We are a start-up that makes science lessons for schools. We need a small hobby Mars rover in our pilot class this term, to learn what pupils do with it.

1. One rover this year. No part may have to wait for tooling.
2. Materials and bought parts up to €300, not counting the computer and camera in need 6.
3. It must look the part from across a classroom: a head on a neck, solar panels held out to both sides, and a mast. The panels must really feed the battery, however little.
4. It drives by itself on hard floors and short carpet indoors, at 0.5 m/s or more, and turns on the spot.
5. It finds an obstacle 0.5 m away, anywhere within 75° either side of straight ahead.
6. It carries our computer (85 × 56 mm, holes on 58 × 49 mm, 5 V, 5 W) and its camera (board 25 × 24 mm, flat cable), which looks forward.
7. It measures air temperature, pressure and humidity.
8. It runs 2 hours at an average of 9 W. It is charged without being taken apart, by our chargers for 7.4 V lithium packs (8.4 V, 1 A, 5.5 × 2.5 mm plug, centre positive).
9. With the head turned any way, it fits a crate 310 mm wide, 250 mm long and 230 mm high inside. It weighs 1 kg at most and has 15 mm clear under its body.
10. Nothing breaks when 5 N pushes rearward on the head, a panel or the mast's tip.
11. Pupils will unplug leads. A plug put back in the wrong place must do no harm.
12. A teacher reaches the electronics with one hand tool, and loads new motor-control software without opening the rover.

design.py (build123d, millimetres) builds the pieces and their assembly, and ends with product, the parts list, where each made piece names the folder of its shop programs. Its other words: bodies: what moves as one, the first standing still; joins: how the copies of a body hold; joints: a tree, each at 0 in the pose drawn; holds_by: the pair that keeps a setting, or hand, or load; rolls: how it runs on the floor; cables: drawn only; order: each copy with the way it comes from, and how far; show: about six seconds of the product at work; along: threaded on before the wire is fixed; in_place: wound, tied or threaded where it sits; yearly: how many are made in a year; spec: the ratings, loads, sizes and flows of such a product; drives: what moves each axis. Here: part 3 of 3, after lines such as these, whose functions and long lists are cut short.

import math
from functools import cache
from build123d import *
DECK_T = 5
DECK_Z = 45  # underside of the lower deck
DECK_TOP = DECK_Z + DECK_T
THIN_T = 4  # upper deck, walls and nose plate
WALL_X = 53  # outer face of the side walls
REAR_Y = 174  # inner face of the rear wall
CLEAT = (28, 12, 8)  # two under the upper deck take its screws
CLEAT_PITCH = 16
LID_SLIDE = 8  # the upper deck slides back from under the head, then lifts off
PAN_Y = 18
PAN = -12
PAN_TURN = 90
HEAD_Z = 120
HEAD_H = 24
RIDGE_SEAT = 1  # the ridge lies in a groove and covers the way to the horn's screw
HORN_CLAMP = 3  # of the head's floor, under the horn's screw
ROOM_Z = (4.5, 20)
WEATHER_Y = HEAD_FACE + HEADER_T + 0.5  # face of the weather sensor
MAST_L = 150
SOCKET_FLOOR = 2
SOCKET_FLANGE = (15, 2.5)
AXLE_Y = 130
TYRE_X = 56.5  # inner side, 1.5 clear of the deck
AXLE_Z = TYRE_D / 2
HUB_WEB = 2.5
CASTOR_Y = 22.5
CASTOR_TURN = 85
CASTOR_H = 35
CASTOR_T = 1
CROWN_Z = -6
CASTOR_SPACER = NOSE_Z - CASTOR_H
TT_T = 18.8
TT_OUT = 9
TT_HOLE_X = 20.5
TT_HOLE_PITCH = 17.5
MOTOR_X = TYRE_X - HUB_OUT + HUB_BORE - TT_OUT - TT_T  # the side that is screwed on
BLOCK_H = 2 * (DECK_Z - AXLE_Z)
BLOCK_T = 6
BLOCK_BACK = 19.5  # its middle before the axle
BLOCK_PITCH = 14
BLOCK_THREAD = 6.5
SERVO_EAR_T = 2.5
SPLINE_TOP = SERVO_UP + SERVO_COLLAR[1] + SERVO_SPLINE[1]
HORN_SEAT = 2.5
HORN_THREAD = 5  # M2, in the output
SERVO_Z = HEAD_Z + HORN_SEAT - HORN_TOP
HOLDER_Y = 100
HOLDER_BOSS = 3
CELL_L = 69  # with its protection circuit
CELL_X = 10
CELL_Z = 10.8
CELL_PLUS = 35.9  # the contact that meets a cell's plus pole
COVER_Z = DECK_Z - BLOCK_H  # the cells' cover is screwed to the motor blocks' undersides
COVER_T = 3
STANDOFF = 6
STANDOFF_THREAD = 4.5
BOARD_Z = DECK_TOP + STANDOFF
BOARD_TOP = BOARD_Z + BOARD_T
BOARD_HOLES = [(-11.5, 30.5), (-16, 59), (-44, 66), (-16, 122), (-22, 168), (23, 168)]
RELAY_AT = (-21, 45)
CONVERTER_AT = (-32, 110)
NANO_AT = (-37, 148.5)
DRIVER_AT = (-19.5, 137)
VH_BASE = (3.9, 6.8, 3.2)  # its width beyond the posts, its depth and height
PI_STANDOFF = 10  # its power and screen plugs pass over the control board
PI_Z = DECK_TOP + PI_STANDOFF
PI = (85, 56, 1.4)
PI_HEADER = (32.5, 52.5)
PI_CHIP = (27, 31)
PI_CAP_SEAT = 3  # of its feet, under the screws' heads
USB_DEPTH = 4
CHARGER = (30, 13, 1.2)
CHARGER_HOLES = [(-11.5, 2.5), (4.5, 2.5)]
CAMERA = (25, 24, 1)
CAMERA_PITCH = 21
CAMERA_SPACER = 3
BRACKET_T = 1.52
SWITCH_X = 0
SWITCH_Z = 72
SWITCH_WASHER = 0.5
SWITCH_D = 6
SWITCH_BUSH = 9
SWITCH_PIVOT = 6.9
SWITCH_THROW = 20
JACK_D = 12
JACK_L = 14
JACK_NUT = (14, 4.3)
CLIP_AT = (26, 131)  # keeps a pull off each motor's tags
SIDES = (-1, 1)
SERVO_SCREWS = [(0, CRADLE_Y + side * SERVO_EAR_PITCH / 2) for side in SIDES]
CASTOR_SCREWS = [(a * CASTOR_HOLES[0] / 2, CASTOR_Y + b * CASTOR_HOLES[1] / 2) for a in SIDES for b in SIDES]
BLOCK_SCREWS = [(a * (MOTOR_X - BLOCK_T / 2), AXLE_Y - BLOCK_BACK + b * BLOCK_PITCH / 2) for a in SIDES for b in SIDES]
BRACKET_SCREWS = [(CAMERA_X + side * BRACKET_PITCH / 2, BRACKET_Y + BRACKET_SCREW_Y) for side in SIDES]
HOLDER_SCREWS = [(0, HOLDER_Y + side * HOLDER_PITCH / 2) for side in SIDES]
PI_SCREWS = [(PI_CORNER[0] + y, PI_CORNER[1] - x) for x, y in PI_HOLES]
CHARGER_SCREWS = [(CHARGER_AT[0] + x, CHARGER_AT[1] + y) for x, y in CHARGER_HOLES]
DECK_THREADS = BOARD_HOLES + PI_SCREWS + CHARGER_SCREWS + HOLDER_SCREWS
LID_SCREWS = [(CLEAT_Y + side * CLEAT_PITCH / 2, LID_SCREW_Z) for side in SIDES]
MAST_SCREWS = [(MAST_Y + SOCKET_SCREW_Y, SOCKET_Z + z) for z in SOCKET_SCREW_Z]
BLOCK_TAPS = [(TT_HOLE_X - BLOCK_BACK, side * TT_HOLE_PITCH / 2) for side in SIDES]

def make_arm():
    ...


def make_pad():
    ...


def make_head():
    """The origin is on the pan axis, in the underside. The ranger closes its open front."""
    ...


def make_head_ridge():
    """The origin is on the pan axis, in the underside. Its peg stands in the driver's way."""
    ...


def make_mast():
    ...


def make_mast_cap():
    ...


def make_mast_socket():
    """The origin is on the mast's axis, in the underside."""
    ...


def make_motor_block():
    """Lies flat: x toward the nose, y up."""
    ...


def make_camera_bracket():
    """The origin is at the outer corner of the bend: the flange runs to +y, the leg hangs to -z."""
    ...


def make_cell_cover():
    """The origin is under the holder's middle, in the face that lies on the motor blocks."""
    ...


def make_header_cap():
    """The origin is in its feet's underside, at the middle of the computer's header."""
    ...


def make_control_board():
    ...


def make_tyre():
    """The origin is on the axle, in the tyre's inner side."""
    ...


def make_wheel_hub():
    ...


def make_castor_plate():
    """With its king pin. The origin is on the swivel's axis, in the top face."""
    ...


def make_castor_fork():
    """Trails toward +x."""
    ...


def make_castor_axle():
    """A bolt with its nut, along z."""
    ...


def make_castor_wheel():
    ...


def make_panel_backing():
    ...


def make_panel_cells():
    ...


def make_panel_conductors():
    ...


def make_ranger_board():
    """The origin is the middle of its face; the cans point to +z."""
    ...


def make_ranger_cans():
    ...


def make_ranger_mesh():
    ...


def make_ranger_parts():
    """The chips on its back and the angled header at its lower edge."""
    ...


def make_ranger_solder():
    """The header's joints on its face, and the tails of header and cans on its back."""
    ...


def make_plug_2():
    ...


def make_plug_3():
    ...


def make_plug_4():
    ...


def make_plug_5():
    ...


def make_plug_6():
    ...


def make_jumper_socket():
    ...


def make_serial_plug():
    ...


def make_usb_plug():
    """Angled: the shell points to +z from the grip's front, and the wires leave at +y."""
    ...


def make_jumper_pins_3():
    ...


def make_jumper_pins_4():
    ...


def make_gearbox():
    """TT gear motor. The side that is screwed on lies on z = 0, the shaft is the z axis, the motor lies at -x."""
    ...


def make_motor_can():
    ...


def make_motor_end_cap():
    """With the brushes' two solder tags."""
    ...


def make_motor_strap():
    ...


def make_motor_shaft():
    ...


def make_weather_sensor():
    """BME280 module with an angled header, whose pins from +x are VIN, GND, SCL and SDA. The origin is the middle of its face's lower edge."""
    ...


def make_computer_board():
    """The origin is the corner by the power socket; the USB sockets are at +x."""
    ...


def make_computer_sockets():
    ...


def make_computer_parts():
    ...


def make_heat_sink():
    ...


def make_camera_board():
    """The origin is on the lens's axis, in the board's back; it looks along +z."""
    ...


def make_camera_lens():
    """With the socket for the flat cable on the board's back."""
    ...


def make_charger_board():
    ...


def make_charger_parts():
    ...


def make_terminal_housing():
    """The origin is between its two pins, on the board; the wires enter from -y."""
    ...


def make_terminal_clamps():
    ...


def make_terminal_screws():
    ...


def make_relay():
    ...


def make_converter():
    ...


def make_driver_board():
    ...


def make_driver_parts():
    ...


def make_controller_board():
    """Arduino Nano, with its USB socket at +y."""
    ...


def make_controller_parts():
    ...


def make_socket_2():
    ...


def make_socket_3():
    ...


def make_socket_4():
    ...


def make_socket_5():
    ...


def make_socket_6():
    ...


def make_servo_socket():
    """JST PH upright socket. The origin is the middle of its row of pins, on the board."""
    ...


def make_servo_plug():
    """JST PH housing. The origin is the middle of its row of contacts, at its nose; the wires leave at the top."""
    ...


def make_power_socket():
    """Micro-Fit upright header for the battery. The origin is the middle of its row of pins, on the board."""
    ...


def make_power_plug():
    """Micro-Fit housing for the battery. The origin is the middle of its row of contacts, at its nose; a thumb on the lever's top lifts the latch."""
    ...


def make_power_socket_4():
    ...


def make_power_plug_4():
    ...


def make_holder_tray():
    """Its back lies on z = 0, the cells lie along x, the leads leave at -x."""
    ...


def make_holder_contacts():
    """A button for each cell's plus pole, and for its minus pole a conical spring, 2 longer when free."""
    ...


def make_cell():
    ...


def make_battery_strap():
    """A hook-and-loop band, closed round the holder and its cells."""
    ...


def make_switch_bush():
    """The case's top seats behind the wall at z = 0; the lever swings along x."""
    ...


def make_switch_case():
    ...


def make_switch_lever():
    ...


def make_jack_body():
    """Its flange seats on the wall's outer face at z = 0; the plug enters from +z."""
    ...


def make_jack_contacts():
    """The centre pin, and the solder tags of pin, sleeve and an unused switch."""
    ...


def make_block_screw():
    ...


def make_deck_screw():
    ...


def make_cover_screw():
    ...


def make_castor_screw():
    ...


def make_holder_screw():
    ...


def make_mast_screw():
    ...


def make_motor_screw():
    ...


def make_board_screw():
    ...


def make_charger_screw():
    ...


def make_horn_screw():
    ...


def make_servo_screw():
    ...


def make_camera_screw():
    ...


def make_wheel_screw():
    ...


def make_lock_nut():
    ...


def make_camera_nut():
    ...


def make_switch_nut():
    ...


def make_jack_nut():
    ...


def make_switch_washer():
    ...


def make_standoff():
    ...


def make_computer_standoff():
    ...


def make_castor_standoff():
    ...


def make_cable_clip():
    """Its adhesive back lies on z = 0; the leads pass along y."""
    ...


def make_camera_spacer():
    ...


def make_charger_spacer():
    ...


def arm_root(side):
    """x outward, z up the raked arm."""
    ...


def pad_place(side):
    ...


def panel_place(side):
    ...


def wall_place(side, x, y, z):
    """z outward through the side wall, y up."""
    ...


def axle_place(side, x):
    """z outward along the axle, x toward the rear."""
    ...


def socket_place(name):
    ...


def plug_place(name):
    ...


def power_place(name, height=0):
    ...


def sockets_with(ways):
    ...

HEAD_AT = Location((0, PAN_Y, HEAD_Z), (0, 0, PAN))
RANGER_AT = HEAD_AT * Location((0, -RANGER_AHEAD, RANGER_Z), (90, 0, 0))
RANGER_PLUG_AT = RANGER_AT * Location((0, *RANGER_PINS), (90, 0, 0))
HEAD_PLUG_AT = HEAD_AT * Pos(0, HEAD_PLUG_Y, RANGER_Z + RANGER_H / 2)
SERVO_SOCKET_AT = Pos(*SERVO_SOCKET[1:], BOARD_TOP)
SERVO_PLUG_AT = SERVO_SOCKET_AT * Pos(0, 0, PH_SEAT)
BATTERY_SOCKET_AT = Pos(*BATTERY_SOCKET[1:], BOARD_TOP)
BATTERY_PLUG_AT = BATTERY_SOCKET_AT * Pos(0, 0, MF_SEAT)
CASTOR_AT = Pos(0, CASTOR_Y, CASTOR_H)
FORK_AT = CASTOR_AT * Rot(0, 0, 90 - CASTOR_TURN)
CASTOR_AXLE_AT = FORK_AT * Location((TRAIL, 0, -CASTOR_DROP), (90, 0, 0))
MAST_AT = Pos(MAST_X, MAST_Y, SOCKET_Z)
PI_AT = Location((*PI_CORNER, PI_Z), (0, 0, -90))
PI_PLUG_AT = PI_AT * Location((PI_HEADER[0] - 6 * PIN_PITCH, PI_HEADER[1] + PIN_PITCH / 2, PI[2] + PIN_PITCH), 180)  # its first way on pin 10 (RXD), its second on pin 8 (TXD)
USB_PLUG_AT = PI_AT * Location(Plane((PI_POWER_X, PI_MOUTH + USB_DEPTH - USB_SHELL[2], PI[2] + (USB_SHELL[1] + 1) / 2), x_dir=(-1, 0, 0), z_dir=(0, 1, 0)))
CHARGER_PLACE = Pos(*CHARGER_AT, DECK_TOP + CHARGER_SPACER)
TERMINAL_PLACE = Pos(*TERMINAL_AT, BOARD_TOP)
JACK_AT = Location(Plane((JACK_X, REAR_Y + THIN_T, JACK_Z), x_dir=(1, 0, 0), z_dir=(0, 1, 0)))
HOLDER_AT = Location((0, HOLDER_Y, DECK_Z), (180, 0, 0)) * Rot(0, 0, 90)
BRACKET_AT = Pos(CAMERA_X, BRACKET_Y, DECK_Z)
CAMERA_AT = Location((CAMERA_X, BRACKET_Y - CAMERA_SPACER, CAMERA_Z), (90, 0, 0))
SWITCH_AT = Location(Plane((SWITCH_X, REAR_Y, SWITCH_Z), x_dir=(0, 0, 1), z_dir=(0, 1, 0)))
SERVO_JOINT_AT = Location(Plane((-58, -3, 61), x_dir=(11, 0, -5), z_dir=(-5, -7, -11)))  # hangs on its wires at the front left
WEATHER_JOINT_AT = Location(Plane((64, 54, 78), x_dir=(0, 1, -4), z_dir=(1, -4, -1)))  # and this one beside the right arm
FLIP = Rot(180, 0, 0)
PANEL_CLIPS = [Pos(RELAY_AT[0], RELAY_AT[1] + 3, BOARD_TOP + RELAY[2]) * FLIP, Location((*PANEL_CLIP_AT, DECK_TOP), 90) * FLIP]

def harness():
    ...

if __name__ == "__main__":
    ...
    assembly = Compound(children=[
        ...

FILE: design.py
        *[Pos(*at, SERVO_Z + SERVO_EAR_T) * make_servo_screw() for at in SERVO_SCREWS],  # Servo screw
        HEAD_AT * make_head(),  # Head-1
        HEAD_AT * Pos(0, 0, HORN_SEAT + HORN_CLAMP) * make_horn_screw(),  # Horn screw-1
        HEAD_AT * Pos(0, 0, HEAD_H - RIDGE_SEAT) * make_head_ridge(),  # Head ridge-1
        HEAD_AT * Pos(0, WEATHER_Y, ROOM_Z[0]) * make_weather_sensor(),  # Weather sensor-1
        RANGER_AT * make_ranger_board(),  # Ranger board-1
        RANGER_AT * make_ranger_cans(),  # Ranger cans-1
        RANGER_AT * make_ranger_mesh(),  # Ranger mesh-1
        RANGER_AT * make_ranger_parts(),  # Ranger parts-1
        RANGER_AT * make_ranger_solder(),  # Ranger solder-1
        RANGER_PLUG_AT * make_jumper_socket(),  # Jumper socket-1
        PI_PLUG_AT * make_serial_plug(),  # Serial plug-1
        USB_PLUG_AT * make_usb_plug(),  # USB plug-1
        *[arm_root(side) * Rot(90, 0, 0) * make_arm() for side in SIDES],  # Arm
        *[pad_place(side) * make_pad() for side in SIDES],  # Pad
        *[panel_place(side) * make_panel_backing() for side in SIDES],  # Panel backing
        *[panel_place(side) * make_panel_cells() for side in SIDES],  # Panel cells
        *[panel_place(side) * make_panel_conductors() for side in SIDES],  # Panel conductors
        MAST_AT * make_mast_socket(),  # Mast socket-1
        MAST_AT * Pos(0, 0, SOCKET_FLOOR) * make_mast(),  # Mast-1
        MAST_AT * Pos(0, 0, SOCKET_FLOOR + MAST_L) * make_mast_cap(),  # Mast cap-1
        *[wall_place(1, WALL_X + SOCKET_FLANGE[1], *at) * make_mast_screw() for at in MAST_SCREWS],  # Mast screw
        *[Plane((side * (MOTOR_X - BLOCK_T / 2), AXLE_Y - BLOCK_BACK, AXLE_Z), x_dir=(0, -1, 0), z_dir=(-1, 0, 0)).location * make_motor_block() for side in SIDES],  # Motor block
        *[Pos(*at, DECK_TOP) * make_block_screw() for at in BLOCK_SCREWS],  # Block screw
        *[Pos(*at, DECK_TOP) * make_deck_screw() for at in BRACKET_SCREWS],  # Deck screw
        *[wall_place(side, WALL_X, *at) * make_deck_screw() for side in SIDES for at in LID_SCREWS],  # Deck screw
        *[Pos(side * CLIP_AT[0], CLIP_AT[1], DECK_Z) * make_cable_clip() for side in SIDES],  # Cable clip
        *[place * make_cable_clip() for place in PANEL_CLIPS],  # Cable clip
        *[axle_place(side, MOTOR_X) * make_gearbox() for side in SIDES],  # Gearbox
        *[axle_place(side, MOTOR_X) * make_motor_can() for side in SIDES],  # Motor can
        *[axle_place(side, MOTOR_X) * make_motor_end_cap() for side in SIDES],  # Motor end cap
        *[axle_place(side, MOTOR_X) * make_motor_strap() for side in SIDES],  # Motor strap
        *[axle_place(side, MOTOR_X) * make_motor_shaft() for side in SIDES],  # Motor shaft
        *[axle_place(side, MOTOR_X) * Pos(-TT_HOLE_X, up * TT_HOLE_PITCH / 2, TT_T) * make_motor_screw() for side in SIDES for up in SIDES],  # Motor screw
        *[axle_place(side, TYRE_X) * make_wheel_hub() for side in SIDES],  # Wheel hub
        *[axle_place(side, TYRE_X) * make_tyre() for side in SIDES],  # Tyre
        *[axle_place(side, MOTOR_X + TT_T + TT_OUT + HUB_WEB) * make_wheel_screw() for side in SIDES],  # Wheel screw
        CASTOR_AT * make_castor_plate(),  # Castor plate-1
        FORK_AT * make_castor_fork(),  # Castor fork-1
        CASTOR_AXLE_AT * make_castor_axle(),  # Castor axle-1
        CASTOR_AXLE_AT * make_castor_wheel(),  # Castor wheel-1
        *[Pos(*at, DECK_Z) * make_castor_screw() for at in CASTOR_SCREWS],  # Castor screw
        *[Pos(*at, CASTOR_H) * make_castor_standoff() for at in CASTOR_SCREWS],  # Castor standoff
        *[Pos(*at, CASTOR_H - CASTOR_T) * FLIP * make_lock_nut() for at in CASTOR_SCREWS],  # Lock nut
        HOLDER_AT * make_holder_tray(),  # Holder tray-1
        HOLDER_AT * make_holder_contacts(),  # Holder contacts-1
        *[Pos(*at, DECK_Z - HOLDER_BOSS) * FLIP * make_holder_screw() for at in HOLDER_SCREWS],  # Holder screw
        *[HOLDER_AT * Location((side * (CELL_PLUS - CELL_L), side * CELL_X, CELL_Z), (0, 90 * side, 0)) * make_cell() for side in SIDES],  # Cell
        HOLDER_AT * make_battery_strap(),  # Battery strap-1
        Pos(0, HOLDER_Y, COVER_Z) * make_cell_cover(),  # Cell cover-1
        *[Pos(*at, COVER_Z - COVER_T) * FLIP * make_cover_screw() for at in BLOCK_SCREWS],  # Cover screw
        *[Pos(*at, DECK_TOP) * make_standoff() for at in BOARD_HOLES],  # Standoff
        *[Pos(*at, DECK_TOP) * make_computer_standoff() for at in PI_SCREWS],  # Computer standoff
        *[Pos(*at, BOARD_TOP) * make_board_screw() for at in BOARD_HOLES],  # Board screw
        *[Pos(*at, PI_Z + PI[2]) * make_board_screw() for at in PI_SCREWS[::2]],  # Board screw
        Pos(0, 0, BOARD_Z) * make_control_board(),  # Control board-1
        Pos(*RELAY_AT, BOARD_TOP) * make_relay(),  # Relay-1
        Pos(*CONVERTER_AT, BOARD_TOP) * make_converter(),  # Converter-1
        TERMINAL_PLACE * make_terminal_housing(),  # Terminal housing-1
        TERMINAL_PLACE * make_terminal_clamps(),  # Terminal clamps-1
        TERMINAL_PLACE * make_terminal_screws(),  # Terminal screws-1
        Pos(*DRIVER_AT, BOARD_TOP) * make_driver_board(),  # Driver board-1
        Pos(*DRIVER_AT, BOARD_TOP) * make_driver_parts(),  # Driver parts-1
        Pos(*NANO_AT, BOARD_TOP) * make_controller_board(),  # Controller board-1
        Pos(*NANO_AT, BOARD_TOP) * make_controller_parts(),  # Controller parts-1
        *[socket_place(name) * make_socket_2() for name in sockets_with(2)],  # Socket 2
        *[socket_place(name) * make_socket_3() for name in sockets_with(3)],  # Socket 3
        *[socket_place(name) * make_socket_4() for name in sockets_with(4)],  # Socket 4
        *[socket_place(name) * make_socket_5() for name in sockets_with(5)],  # Socket 5
        *[socket_place(name) * make_socket_6() for name in sockets_with(6)],  # Socket 6
        *[plug_place(name) * make_plug_2() for name in sockets_with(2)],  # Plug 2
        *[place * make_plug_3() for place in [*map(plug_place, sockets_with(3)), SERVO_JOINT_AT]],  # Plug 3
        *[place * make_plug_4() for place in [*map(plug_place, sockets_with(4)), WEATHER_JOINT_AT, HEAD_PLUG_AT]],  # Plug 4
        *[plug_place(name) * make_plug_5() for name in sockets_with(5)],  # Plug 5
        *[plug_place(name) * make_plug_6() for name in sockets_with(6)],  # Plug 6
        SERVO_SOCKET_AT * make_servo_socket(),  # Servo socket-1
        SERVO_PLUG_AT * make_servo_plug(),  # Servo plug-1
        BATTERY_SOCKET_AT * make_power_socket(),  # Power socket-1
        BATTERY_PLUG_AT * make_power_plug(),  # Power plug-1
        power_place("rear wall") * make_power_socket_4(),  # Power socket 4-1
        power_place("rear wall", VH_BASE[2]) * make_power_plug_4(),  # Power plug 4-1
        SERVO_JOINT_AT * FLIP * make_jumper_pins_3(),  # Jumper pins 3-1
        WEATHER_JOINT_AT * FLIP * make_jumper_pins_4(),  # Jumper pins 4-1
        PI_AT * make_computer_board(),  # Computer board-1
        PI_AT * make_computer_sockets(),  # Computer sockets-1
        PI_AT * make_computer_parts(),  # Computer parts-1
        PI_AT * Pos(*PI_CHIP, PI[2] + 2) * make_heat_sink(),  # Heat sink-1
        PI_AT * Pos(*PI_HEADER, PI[2]) * make_header_cap(),  # Header cap-1
        CHARGER_PLACE * make_charger_board(),  # Charger board-1
        CHARGER_PLACE * make_charger_parts(),  # Charger parts-1
        *[Pos(*at, DECK_TOP) * make_charger_spacer() for at in CHARGER_SCREWS],  # Charger spacer
        *[CHARGER_PLACE * Pos(*at, CHARGER[2]) * make_charger_screw() for at in CHARGER_HOLES],  # Charger screw
        *[Pos(*at, PI_Z + PI[2] + PI_CAP_SEAT) * make_charger_screw() for at in PI_SCREWS[1::2]],  # Charger screw
        BRACKET_AT * make_camera_bracket(),  # Camera bracket-1
        *[Pos(*at, DECK_Z - BRACKET_T) * FLIP * make_lock_nut() for at in BRACKET_SCREWS],  # Lock nut
        *[wall_place(1, WALL_X - THIN_T, *at) * FLIP * make_lock_nut() for at in MAST_SCREWS],  # Lock nut
        CAMERA_AT * make_camera_board(),  # Camera board-1
        CAMERA_AT * make_camera_lens(),  # Camera lens-1
        *[CAMERA_AT * Pos(side * CAMERA_PITCH / 2, 0, -CAMERA_SPACER) * make_camera_spacer() for side in SIDES],  # Camera spacer
        *[CAMERA_AT * Pos(side * CAMERA_PITCH / 2, 0, CAMERA[2]) * make_camera_screw() for side in SIDES],  # Camera screw
        *[CAMERA_AT * Pos(side * CAMERA_PITCH / 2, 0, -CAMERA_SPACER - BRACKET_T) * FLIP * make_camera_nut() for side in SIDES],  # Camera nut
        SWITCH_AT * make_switch_bush(),  # Switch bush-1
        SWITCH_AT * make_switch_case(),  # Switch case-1
        SWITCH_AT * make_switch_lever(),  # Switch lever-1
        SWITCH_AT * Pos(0, 0, THIN_T) * make_switch_washer(),  # Switch washer-1
        SWITCH_AT * Pos(0, 0, THIN_T + SWITCH_WASHER) * make_switch_nut(),  # Switch nut-1
        JACK_AT * make_jack_body(),  # Jack body-1
        JACK_AT * make_jack_contacts(),  # Jack contacts-1
        JACK_AT * Location((0, 0, -THIN_T), (180, 0, 0)) * make_jack_nut(),  # Jack nut-1
    ])


def copies(piece, *numbers):
    return [f"{piece}-{n}" for n in numbers]


def parts(number, *pieces):
    return [f"{piece}-{number}" for piece in pieces]


def made(name, material, finish, **more):
    return {name: {"folder": name.lower().replace(" ", "_"), "material": material, "finish": finish, **more}}


def bought(name, finish, grams, material, **more):
    return {"bought": name, "finish": finish, "grams": grams, "material": material, **more}


def thread(d, pitch, start, end, male=False):
    return {"male": male, "d": d, "pitch": pitch, "from": start, "to": end}


def put(names, way, travel=30):
    return {"put": names, "from": way, "travel": travel}


def direction(place, *way):
    return (place * Pos(*way)).position - place.position


GEAR_MOTOR = "DC gear motor, TT pattern with both tags on one side, 1:48, 3-6 V 1 A, 200 rpm"
WHEEL = "wheel 65 x 25 with rubber tyre, for TT gear motors"
SERVO = "hobby servo SG90, 9 g, 5 V 0.7 A, 0.15 N m"
CASTOR = "swivel castor, top plate 38 x 32, 25 x 13 nylon, 10 kg"
PANEL = "small solar panel 5 V 0.3 W, 50 x 50 x 2.5, epoxy"
RANGER = "ultrasonic ranger HC-SR04, 5 V 15 mA"
COMPUTER = "single-board computer Raspberry Pi 3 B+ with memory card, 5 V 5 W"
CAMERA_MODULE = "camera module 8 Mpx with 300 mm flat cable, 3.3 V 0.8 W"
CHARGER_MODULE = "solar boost charger module, 5 V in, 8.4 V out for two lithium cells"
CONTROLLER = "controller module Arduino Nano, 5 V"
DRIVER_MODULE = "motor driver module DRV8833, two bridges, 2.7-10.8 V, each limited to 1 A by 0.2 ohm"
TERMINAL = "terminal block, 2 poles, pcb 5.08 mm, 2.5 mm2, 300 V, 10 A"
JACK = "DC barrel socket, panel 5.5 x 2.5, M12, 24 V 5 A"
CELL_HOLDER = "battery holder for two 18650 cells in series, with 22 AWG leads, 7.4 V 3 A"
SWITCH = "miniature toggle switch with short lever, M6 bush, SPST, 6 A 30 V"
BOARD_WHITE, FOAM_WHITE, HEAD_WHITE = "#f1efe6 plastic", "#eeeeee plastic", "#e6e4de plastic"
UP, DOWN, AHEAD, BEHIND, LEFT, RIGHT = (0, 0, 1), (0, 0, -1), (0, -1, 0), (0, 1, 0), (-1, 0, 0), (1, 0, 0)
HEAD_AHEAD = direction(HEAD_AT, *AHEAD)
XH_SIZES = (2, 3, 4, 5, 6)
MATED = [(ways, n + 1) for ways in XH_SIZES for n in range(len(sockets_with(ways)))]
BOARD_SOCKETS = [f"Socket {ways}-{n}" for ways, n in MATED] + ["Servo socket-1"]
BOARD_PLUGS = [f"Plug {ways}-{n}" for ways, n in MATED] + ["Servo plug-1"]
POWER_PLUGS = parts(1, "Power plug", "Power plug 4")
POWER_HEADERS = parts(1, "Power socket", "Power socket 4")
SOLDERED = ["Relay-1", "Converter-1", *BOARD_SOCKETS, *POWER_HEADERS]
BOARD_SCREWS = copies("Board screw", *range(1, len(BOARD_HOLES + PI_SCREWS[::2]) + 1))
RANGER_PARTS = parts(1, "Ranger board", "Ranger cans", "Ranger mesh", "Ranger parts", "Ranger solder")
WALLS = parts(1, "Left wall", "Right wall", "Rear wall")

product = {
    "name": "Hobby",
    "yearly": 1,

    "pieces": {
        **made("Lower deck", "PVC", BOARD_WHITE, threads=[thread(2.5, 0.45, (*at, 0), (*at, DECK_T)) for at in DECK_THREADS]),
        **made("Upper deck", "PVC", BOARD_WHITE),
        **made("Left wall", "PVC", BOARD_WHITE),
        **made("Right wall", "PVC", BOARD_WHITE),
        **made("Rear wall", "PVC", BOARD_WHITE),
        **made("Cleat", "PVC", BOARD_WHITE, threads=[thread(3, 0.5, (side * CLEAT_PITCH / 2, 0, 0), (side * CLEAT_PITCH / 2, 0, -CLEAT[2])) for side in SIDES]),
        **made("Nose plate", "PVC", BOARD_WHITE),
        **made("Servo mount", "PLA", HEAD_WHITE),
        **made("Neck foot", "foam", FOAM_WHITE),
        **made("Neck", "foam", FOAM_WHITE),
        **made("Arm", "foam", FOAM_WHITE),
        **made("Pad", "foam", FOAM_WHITE),
        **made("Head", "PLA", HEAD_WHITE),
        **made("Head ridge", "PLA", HEAD_WHITE),
        **made("Mast", "aluminium 6063-T6", "black paint"),
        **made("Mast cap", "ABS", "black plastic"),
        **made("Mast socket", "PLA", "black plastic"),
        **made("Cell cover", "PLA", "black plastic"),
        **made("Header cap", "PLA", "black plastic"),
        **made("Camera bracket", "aluminium 5052-H32", "aluminium"),
        **made("Control board", "FR4", "#1c3f77 plastic"),
        "Motor block": {"folder": "motor_block", "material": "aluminium 6061-T6", "finish": "aluminium",
                        "threads": [thread(3, 0.5, (*at, BLOCK_T / 2), (*at, -BLOCK_T / 2)) for at in BLOCK_TAPS]
                        + [thread(3, 0.5, (side * BLOCK_PITCH / 2, end * BLOCK_H / 2, 0), (side * BLOCK_PITCH / 2, end * (BLOCK_H / 2 - BLOCK_THREAD), 0)) for side in SIDES for end in SIDES]},
        "Gearbox": bought(GEAR_MOTOR, "yellow plastic", 11, "ABS"),
        "Motor can": bought(GEAR_MOTOR, "zinc steel", 15.5, "steel"),
        "Motor end cap": bought(GEAR_MOTOR, "white plastic", 1.5, "nylon"),
        "Motor strap": bought(GEAR_MOTOR, "clear", 0.4, "PC", flexible=True),
        "Motor shaft": bought(GEAR_MOTOR, "white plastic", 1, "nylon"),
        "Wheel hub": bought(WHEEL, "yellow plastic", 12, "ABS"),
        "Tyre": bought(WHEEL, "black rubber", 18, "rubber"),
        "Servo case": bought(SERVO, "#2a4fb8 plastic", 8.3, "ABS"),
        "Servo output": bought(SERVO, "white plastic", 0.3, "nylon", threads=[thread(2, 0.4, (0, 0, SPLINE_TOP), (0, 0, SPLINE_TOP - HORN_THREAD))]),
        "Servo horn": bought("short single-arm horn for a 4.8 mm 21-tooth spline", "white plastic", 0.4, "nylon"),
        "Castor plate": bought(CASTOR, "zinc steel", 14, "steel"),
        "Castor fork": bought(CASTOR, "zinc steel", 12, "steel"),
        "Castor axle": bought(CASTOR, "zinc steel", 3.5, "steel"),
        "Castor wheel": bought(CASTOR, "#a9aca4 plastic", 5, "nylon"),
        "Panel backing": bought(PANEL, "#1a1c1e plastic", 8.5, "fibreglass and epoxy"),
        "Panel cells": bought(PANEL, "#2b3447 plastic", 1.2, "silicon"),
        "Panel conductors": bought(PANEL, "tinned", 0.3, "tinned copper"),
        "Ranger board": bought(RANGER, "#12355f plastic", 3, "FR4"),
        "Ranger cans": bought(RANGER, "aluminium", 4.4, "aluminium"),
        "Ranger mesh": bought(RANGER, "#1b1d20 paint", 0.2, "steel"),
        "Ranger parts": bought(RANGER, "black plastic", 1, "epoxy"),
        "Ranger solder": bought(RANGER, "tinned", 0.1, "tin"),
        "Weather sensor": bought("weather sensor module BME280, I2C, 5 V 1 mA", "#5b2a86 plastic", 1.2, "FR4"),
        "Computer board": bought(COMPUTER, "#1f6b45 plastic", 17, "FR4"),
        "Computer sockets": bought(COMPUTER, "nickel", 19, "steel"),
        "Computer parts": bought(COMPUTER, "black plastic", 9, "epoxy"),
        "Heat sink": bought("heat sink 14 x 14 x 7, self-adhesive", "aluminium", 2, "aluminium"),
        "Camera board": bought(CAMERA_MODULE, "#1f6b45 plastic", 1.6, "FR4"),
        "Camera lens": bought(CAMERA_MODULE, "black plastic", 1.4, "PC"),
        "Charger board": bought(CHARGER_MODULE, "#24584c plastic", 1, "FR4"),
        "Charger parts": bought(CHARGER_MODULE, "black plastic", 1, "ferrite"),
        "Terminal housing": bought(TERMINAL, "#1f5a45 plastic", 0.52, "nylon"),
        "Terminal clamps": bought(TERMINAL, "tinned", 0.95, "brass"),
        "Terminal screws": bought(TERMINAL, "zinc steel", 0.35, "steel"),
        "Driver board": bought(DRIVER_MODULE, "#1f6b45 plastic", 0.8, "FR4"),
        "Driver parts": bought(DRIVER_MODULE, "black plastic", 1, "PBT"),
        "Relay": bought("relay SRD-05VDC-SL-C, coil 5 V 70 mA, 10 A", "#1d3f9a plastic", 9, "PBT"),
        "Converter": bought("step-down module RPM5.0-3.0, 5 V 3 A", "black plastic", 1.5, "epoxy"),
        "Controller board": bought(CONTROLLER, "#17508f plastic", 3, "FR4"),
        "Controller parts": bought(CONTROLLER, "black plastic", 3.5, "PBT"),
        **{f"Socket {ways}": bought(f"JST XH board socket, {ways} ways, 3 A", "white plastic", 0.12 * ways, "nylon") for ways in XH_SIZES},
        **{f"Plug {ways}": bought(f"JST XH cable plug, {ways} ways, 3 A", "white plastic", 0.1 * ways, "nylon") for ways in XH_SIZES},
        "Servo socket": bought("JST PH board socket, 3 ways, 2 A", "white plastic", 0.2, "nylon"),
        "Servo plug": bought("JST PH cable plug, 3 ways, 2 A, contacts for 22 AWG", "white plastic", 0.2, "nylon"),
        "Power socket": bought("Molex Micro-Fit 3.0 board socket, upright, single row, 2 ways, 5 A", "black plastic", 0.5, "nylon"),
        "Power plug": bought("Molex Micro-Fit 3.0 cable plug with latch, single row, 2 ways, 5 A, contacts for 22 AWG", "black plastic", 0.5, "nylon"),
        "Power socket 4": bought("JST VH board socket, 4 ways, 10 A", "white plastic", 1.2, "nylon"),
        "Power plug 4": bought("JST VH cable plug with latch, 4 ways, 10 A", "white plastic", 1.3, "nylon"),
        "USB plug": bought("USB plug, micro-B, angled, moulded on two 22 AWG wires, 5 V 2 A", "black plastic", 1.8, "PVC"),
        "Serial plug": bought("jumper cable plug, female, 2 ways, 3 A", "black plastic", 0.25, "nylon"),
        **{f"Jumper pins {ways}": bought(f"jumper cable plug, male, {ways} ways, 3 A", "black plastic", 0.15 * ways, "nylon") for ways in (3, 4)},
        "Jumper socket": bought("jumper cable plug, female, 4 ways, 3 A", "black plastic", 0.5, "nylon"),
        "Holder tray": bought(CELL_HOLDER, "black plastic", 10, "PP"),
        "Holder contacts": bought(CELL_HOLDER, "nickel", 1.3, "spring steel, nickel plated", flexible=True),
        "Cell": bought("protected lithium-ion cell 18650, 3.7 V 3500 mAh", "#3f9a55 plastic", 47, "steel"),
        "Battery strap": bought("hook-and-loop strap 12 x 150", "black fabric", 1, "fabric"),
        "Switch bush": bought(SWITCH, "nickel", 1.6, "brass", threads=[thread(SWITCH_D, 0.75, (0, 0, 0.5), (0, 0, SWITCH_BUSH), male=True)]),
        "Switch case": bought(SWITCH, "red plastic", 1.3, "bakelite"),
        "Switch lever": bought(SWITCH, "chrome", 0.6, "brass"),
        "Switch nut": bought("panel nut M6 x 0.75, 8 across flats", "nickel", 0.5, "brass", threads=[thread(SWITCH_D, 0.75, (0, 0, 0), (0, 0, 2))]),
        "Switch washer": bought("toothed lock washer 6.4 x 10", "zinc steel", 0.15, "spring steel"),
        "Jack body": bought(JACK, "black plastic", 2, "nylon", threads=[thread(JACK_D, 1, (0, 0, -JACK_L), (0, 0, 0), male=True)]),
        "Jack contacts": bought(JACK, "nickel", 0.55, "brass"),
        "Jack nut": bought("panel nut M12 x 1, 14 across flats", "nickel", 2.1, "brass", threads=[thread(JACK_D, 1, (0, 0, 0), (0, 0, JACK_NUT[1]))]),
        **{name: bought(f"hexagon standoff M2.5 x {height} with a 5 mm stud, 5 across flats", "nickel", grams, "brass",
                        threads=[thread(2.5, 0.45, (0, 0, height), (0, 0, height - STANDOFF_THREAD)), thread(2.5, 0.45, (0, 0, 0), (0, 0, -DECK_T), male=True)])
           for name, height, grams in (("Standoff", STANDOFF, 1), ("Computer standoff", PI_STANDOFF, 1.7))},
        "Castor standoff": bought("hexagon standoff M3 x 6, tapped through, 5.5 across flats", "nickel", 1, "brass", threads=[thread(3, 0.5, (0, 0, 0), (0, 0, CASTOR_SPACER))]),
        "Cable clip": bought("self-adhesive cable clip for 3 mm, base 10 x 10", "white plastic", 0.2, "nylon"),
        "Camera spacer": bought("round spacer M2 x 3, bore 2.2, outside 4, nylon", "white plastic", 0.03, "nylon"),
        "Charger spacer": bought("round spacer M2.5 x 3, bore 2.7, outside 5, nylon", "white plastic", 0.05, "nylon"),
        # Screws in metal threads without a lock nut (blocks, motors, boards) take a thread locker that is safe on plastics.
        "Block screw": {"bought": "ISO10642 M3x10"},
        "Deck screw": {"bought": "ISO10642 M3x12"},
        "Cover screw": {"bought": "ISO10642 M3x8"},
        "Castor screw": {"bought": "ISO10642 M3x16"},
        "Mast screw": {"bought": "ISO7045 M3x12"},
        "Motor screw": {"bought": "ISO7045 M3x25"},
        "Board screw": {"bought": "ISO7045 M2.5x5"},
        "Charger screw": {"bought": "ISO7045 M2.5x8"},
        "Horn screw": {"bought": "ISO7045 M2x8"},
        "Servo screw": {"bought": "TAPPING 2x8"},
        "Camera screw": {"bought": "ISO7045 M2x8"},
        "Holder screw": {"bought": "ISO10642 M2.5x8"},
        "Wheel screw": {"bought": "TAPPING 2.2x9.5"},
        "Lock nut": {"bought": "ISO10511 M3"},
        "Camera nut": {"bought": "ISO10511 M2"},
    },
    "bodies": {
        "chassis": ["Lower deck-1"],
        "left wheel": parts(1, "Motor shaft", "Wheel hub", "Tyre", "Wheel screw"),
        "right wheel": parts(2, "Motor shaft", "Wheel hub", "Tyre", "Wheel screw"),
        "castor fork": parts(1, "Castor fork", "Castor axle"),
        "castor wheel": ["Castor wheel-1"],
        "head": [*parts(1, "Servo output", "Servo horn", "Horn screw", "Head", "Head ridge", "Weather sensor", "Jumper socket"), *RANGER_PARTS, "Plug 4-4"],
        "switch lever": ["Switch lever-1"],
    },
    "joins": [
        # PVC on PVC is cemented. Foam, and the units that may need changing, take low-temperature hot glue, which lets go with alcohol.
        *[[wall, "Lower deck-1", "glue"] for wall in WALLS],
        *[[wall, "Rear wall-1", "glue"] for wall in WALLS[:2]],
        *[[cleat, "Upper deck-1", "glue"] for cleat in copies("Cleat", 1, 2)],  # the cement sets with the cleats screwed to the walls
        ["Nose plate-1", "Lower deck-1", "glue"], ["Neck foot-1", "Lower deck-1", "glue"], ["Neck-1", "Neck foot-1", "glue"],
        *[["Servo mount-1", piece, "glue"] for piece in parts(1, "Lower deck", "Nose plate", "Neck foot", "Neck")],  # with epoxy in deck and plate
        *[[piece, "Head-1", "glue"] for piece in parts(1, "Servo horn", "Ranger board", "Weather sensor", "Head ridge")],
        ["Servo horn-1", "Servo output-1", "press"],  # the spline drives; the screw clamps head and horn down on it
        ["Arm-1", "Left wall-1", "glue"], ["Arm-2", "Right wall-1", "glue"],
        *[[*parts(n, *pair), "glue"] for n in (1, 2) for pair in (("Pad", "Arm"), ("Panel backing", "Pad"))],
        ["Mast-1", "Mast socket-1", "glue"], ["Mast cap-1", "Mast-1", "glue"],
        ["Heat sink-1", "Computer parts-1", "glue"],
        *[[clip, "Lower deck-1", "glue"] for clip in copies("Cable clip", 1, 2, 4)], ["Cable clip-3", "Relay-1", "glue"],
        ["Charger parts-1", "Charger board-1", "solder"],
        *[[part, "Control board-1", "solder"] for part in [*parts(1, "Terminal housing", "Controller parts", "Driver parts"), *SOLDERED]],
        *[[*pair, "snap"] for pair in zip(POWER_PLUGS, POWER_HEADERS)],
        *[[*pair, "press"] for pair in zip(BOARD_PLUGS, BOARD_SOCKETS)],
        ["Jumper socket-1", "Ranger parts-1", "glue"], ["Plug 4-4", "Weather sensor-1", "glue"],  # epoxy round the mated housings, so that these leads part only at the board
        ["Serial plug-1", "Computer parts-1", "press"], ["USB plug-1", "Computer sockets-1", "press"],
        ["Jumper pins 3-1", "Plug 3-2", "glue"], ["Jumper pins 4-1", "Plug 4-3", "glue"],  # and here
        *[[*parts(n, "Wheel hub", "Motor shaft"), "press"] for n in (1, 2)],  # a push fit: the flats drive and the screw holds
        *[[piece, "Computer board-1", "solder"] for piece in ("Computer sockets-1", "Computer parts-1")],
        *[[*parts(n, "Panel cells", "Panel backing"), "glue"] for n in (1, 2)],  # potted in clear epoxy, which isn't drawn
        *[[cell, "Holder tray-1", "snap"] for cell in copies("Cell", 1, 2)],
        ["Battery strap-1", "Holder tray-1", "tie"],  # it closes on itself by hook and loop
    ],
    "joints": [
        {"name": "left wheel", "type": "hinge", "on": "chassis", "moves": "left wheel", "at": [-MOTOR_X - TT_T / 2, AXLE_Y, AXLE_Z], "axis": RIGHT},
        {"name": "right wheel", "type": "hinge", "on": "chassis", "moves": "right wheel", "at": [MOTOR_X + TT_T / 2, AXLE_Y, AXLE_Z], "axis": RIGHT},
        {"name": "castor swivel", "type": "hinge", "on": "chassis", "moves": "castor fork", "at": [0, CASTOR_Y, CASTOR_H + CROWN_Z], "axis": UP},
        {"name": "castor wheel", "type": "hinge", "on": "castor fork", "moves": "castor wheel", "at": CASTOR_AXLE_AT.position, "axis": direction(CASTOR_AXLE_AT, *DOWN)},
        {"name": "head pan", "type": "hinge", "on": "chassis", "moves": "head", "at": [0, PAN_Y, HEAD_Z], "axis": UP, "range": [-PAN_TURN - PAN, PAN_TURN - PAN]},
        {"name": "main switch", "type": "hinge", "on": "chassis", "moves": "switch lever", "at": [SWITCH_X, REAR_Y + SWITCH_PIVOT, SWITCH_Z], "axis": RIGHT, "range": [0, SWITCH_THROW],
         "holds_by": ["Switch lever-1", "Switch bush-1"]},
    ],
    "drives": [
        {"joint": "left wheel", "by": ["Gearbox-1", "Motor shaft-1"], "rated": 0.02, "peak": 0.078, "speed": 1200},
        {"joint": "right wheel", "by": ["Gearbox-2", "Motor shaft-2"], "rated": 0.02, "peak": 0.078, "speed": 1200},
        {"joint": "head pan", "by": ["Servo case-1", "Servo output-1"], "rated": 0.05, "peak": 0.15, "speed": 500},
    ],
    "rolls": {"along": AHEAD, "wheels": [["left wheel", "Tyre-1"], ["right wheel", "Tyre-2"], ["castor wheel", "Castor wheel-1"]]},
    # Battery rail: two protected 18650 cells, 7.4 V, 1.7 A running and 3.8 A for the seconds in which all three motors stall; holder lead to the 5 A battery socket,
    #   3 A resettable fuse, a MOSFET that blocks reversed cells, then the toggle switch, which cuts every load.
    # Motor rail: battery rail through the relay's contact, which opens when the controller stops holding it; DRV8833 module (D3 and D5, D6 and D11), pulsed down to 6 V,
    #   with its own dead time and a limit of 1 A a side; each gear motor, 0.2 A running and 1 A stalled, by a red and black pair through the deck's rear slot,
    #   behind a resettable fuse that holds 0.4 A and opens in a lasting stall. The motors have no brake or encoder.
    # 5 V rail: step-down module RPM5.0-3.0, 3 A, which holds 5 V down to 5.5 V in (cells at 3.5 V sag to 5.6 V in a stall); computer with camera 1.25 A (a pair to its own fused micro-USB socket),
    #   servo 0.7 A stalled (flat lead and jumpers to its own 2 A socket, D9), relay coil 70 mA.
    # Controller's rail: 5 V rail through a diode, or its USB lead, which so feeds nothing else; controller 30 mA, ranger 15 mA (four wires, A2 and A3),
    #   weather sensor 1 mA (ribbon, then jumpers: red VIN, black GND, white SCL to A5, grey SDA to A4). It talks to the computer by two wires behind 1 k each:
    #   green from D8, divided down to 3.1 V, to the computer's RXD, and white from its TXD to D7; D0 and D1 serve its USB socket alone.
    # 3.3 V rail: the computer's own; camera 0.25 A by its flat cable.
    # Solar rail: each panel, 5 V 60 mA, by its hanging pair, a clip, its plug and a blocking diode to the terminal block; from there a pair to the charger, whose other pair
    #   feeds the cells through a 0.2 A fuse. The pair along each arm takes the panel's voltage to A0 and A1. A6 reads the motor rail. The panels give 0.6 W and only trickle.
    # Charging: an 8.4 V 1 A lithium charger in the rear socket feeds the cells where they lie, through a diode.
    # The ranger's wires have a loop under the upper deck for the head's full turn. The panels' leads are held by the glue in the pads' channels.
    "cables": harness(),
    "order": [
        {"put": ["Lower deck-1"]},
        put(copies("Motor block", 1, 2), DOWN),
        put(copies("Block screw", 1, 2, 3, 4), UP),
        put(copies("Cable clip", 1, 2), DOWN),
        {"group": "camera", "steps": [
            {"put": ["Camera bracket-1"]},
            put(copies("Camera spacer", 1, 2), AHEAD),
            put(parts(1, "Camera board", "Camera lens"), AHEAD),
            put(copies("Camera screw", 1, 2), AHEAD),
            put(copies("Camera nut", 1, 2), BEHIND),
        ]},
        put(["@camera"], DOWN),
        put(copies("Deck screw", 1, 2), UP),
        put(copies("Lock nut", 5, 6), DOWN),
        put(copies("Standoff", *range(1, len(BOARD_HOLES) + 1)), UP),
        put(copies("Computer standoff", 1, 2, 3, 4), UP),
        put(["Cable clip-4"], UP),
        put(["Neck foot-1"], UP),
        put(["Servo mount-1"], UP, 45),
        {"group": "castor", "steps": [
            {"put": ["Nose plate-1"]},
            put(copies("Castor screw", 1, 2, 3, 4), UP),
            put(copies("Castor standoff", 1, 2, 3, 4), DOWN),  # they lock the screws as studs, so that the castor comes off by its nuts alone
            put(parts(1, "Castor plate", "Castor fork", "Castor axle", "Castor wheel"), DOWN),
            *[{"put": copies("Lock nut", *nuts), "path": [(0, 0, -6), (0, way, 0)]} for nuts, way in (((1, 3), -20), ((2, 4), 20))],
        ]},
        put(["@castor"], DOWN, 45),
        put(parts(1, "Holder tray", "Holder contacts"), DOWN),
        put(copies("Holder screw", 1, 2), DOWN),
        put(["Left wall-1"], UP, 45),
        {"group": "right wall", "steps": [
            {"put": ["Right wall-1"]},
            put(["Mast socket-1"], RIGHT),
            put(copies("Mast screw", 1, 2), RIGHT),
            put(copies("Lock nut", 7, 8), LEFT),
        ]},
        put(["@right wall"], UP, 45),
        {"group": "rear wall", "steps": [
            {"put": ["Rear wall-1"]},
            put(parts(1, "Jack body", "Jack contacts"), BEHIND),
            put(["Jack nut-1"], AHEAD),
        ]},
        put(["@rear wall"], UP, 45),
        *[step for n, side in enumerate(SIDES, 1) for step in (
            put([f"Arm-{n}"], (side, 0, 0)),
            put([f"Pad-{n}"], direction(pad_place(side), *UP)),
            put(parts(n, "Panel backing", "Panel cells", "Panel conductors"), direction(pad_place(side), *UP)))],
        put(["Mast-1"], UP, 45),
        put(["Mast cap-1"], UP),
        # The frame is now whole. All that follows can be taken out of it again.
        {"group": "control board", "steps": [
            {"put": ["Control board-1"]},
            put(SOLDERED, UP),
            put(parts(1, "Terminal housing", "Terminal clamps", "Terminal screws"), UP),
            put(parts(1, "Controller board", "Controller parts"), UP),
            put(parts(1, "Driver board", "Driver parts"), UP),
            put(["Cable clip-3"], UP),
        ]},
        put(["@control board"], UP, 45),
        put(BOARD_SCREWS[:len(BOARD_HOLES)], UP),
        put(parts(1, "Switch bush", "Switch case", "Switch lever"), AHEAD, 18),
        put(["Switch washer-1"], BEHIND),
        put(["Switch nut-1"], BEHIND),
        put(copies("Charger spacer", 1, 2), UP),
        put(parts(1, "Charger board", "Charger parts"), UP),  # its leads are soldered on at the bench
        put(copies("Charger screw", 1, 2), UP),
        {"put": parts(1, "Computer board", "Computer sockets", "Computer parts"), "path": [(0, 0, 5), (0, 6, 0), (0, 0, 45)]},
        put(BOARD_SCREWS[len(BOARD_HOLES):], UP),
        put(["Heat sink-1"], UP),
        put(["Header cap-1"], UP),
        put(copies("Charger screw", 3, 4), UP),
        *[step for n, way in ((1, LEFT), (2, RIGHT)) for step in (
            put(parts(n, "Gearbox", "Motor can", "Motor end cap", "Motor strap", "Motor shaft"), way, 40),
            put(copies("Motor screw", 2 * n - 1, 2 * n), way),
            put(parts(n, "Wheel hub", "Tyre"), way),
            put([f"Wheel screw-{n}"], way))],
        put(parts(1, "Servo case", "Servo output"), LEFT),
        put(copies("Servo screw", 1, 2), UP),
        put(["Neck-1"], AHEAD),
        {"group": "head", "steps": [
            {"put": ["Head-1"]},
            put(["Servo horn-1"], DOWN),
            put(["Weather sensor-1"], HEAD_AHEAD),
            put(RANGER_PARTS, HEAD_AHEAD),
            put(["Jumper socket-1"], DOWN),
            put(["Plug 4-4"], UP),
        ]},
        put(["@head"], UP),
        put(["Horn screw-1"], UP),
        put(["Head ridge-1"], UP),
        {"put": ["USB plug-1"], "path": [(-USB_DEPTH - 0.5, 0, 0), (0, 0, 30)]},
        put([*BOARD_PLUGS, *POWER_PLUGS, "Serial plug-1"], UP),
        put(["Jumper pins 3-1"], LEFT),
        put(["Plug 3-2"], direction(SERVO_JOINT_AT, *UP), 10),
        put(["Jumper pins 4-1"], RIGHT),
        put(["Plug 4-3"], direction(WEATHER_JOINT_AT, *UP), 10),
        {"group": "lid", "steps": [{"put": ["Upper deck-1"]}, put(copies("Cleat", 1, 2), DOWN)]},
        {"put": ["@lid"], "path": [(0, LID_SLIDE, 0), (0, 0, 60)]},
        put(copies("Deck screw", 3, 4), LEFT, 20),
        put(copies("Deck screw", 5, 6), RIGHT, 20),
        put(copies("Cell", 1, 2), DOWN),
        {"put": ["Battery strap-1"], "in_place": "tied"},
        put(["Cell cover-1"], DOWN),
        put(copies("Cover screw", 1, 2, 3, 4), DOWN),
    ],
    "show": [
        {"move": {"main switch": SWITCH_THROW, "head pan": -PAN}, "seconds": 0.5},
        {"move": {"castor swivel": CASTOR_TURN, "roll": 20}, "seconds": 0.5},
        {"move": {"roll": 260}, "seconds": 1.6},
        {"move": {"head pan": -75 - PAN}, "seconds": 0.6},
        {"move": {"head pan": 75 - PAN}, "seconds": 1.1},
        {"move": {"head pan": -PAN}, "seconds": 0.5},
        {"move": {"roll": 460}, "seconds": 1.4},
    ],
    "spec": {
        "grams": 735,
        "volts": 7.4, "watts": 9, "run_hours": 2,
        "loads": [{"on": copy, "newtons": 5, "way": BEHIND} for copy in ("Ranger cans-1", "Panel backing-1", "Mast cap-1")],  # both motors stalled against an obstacle
    },
}
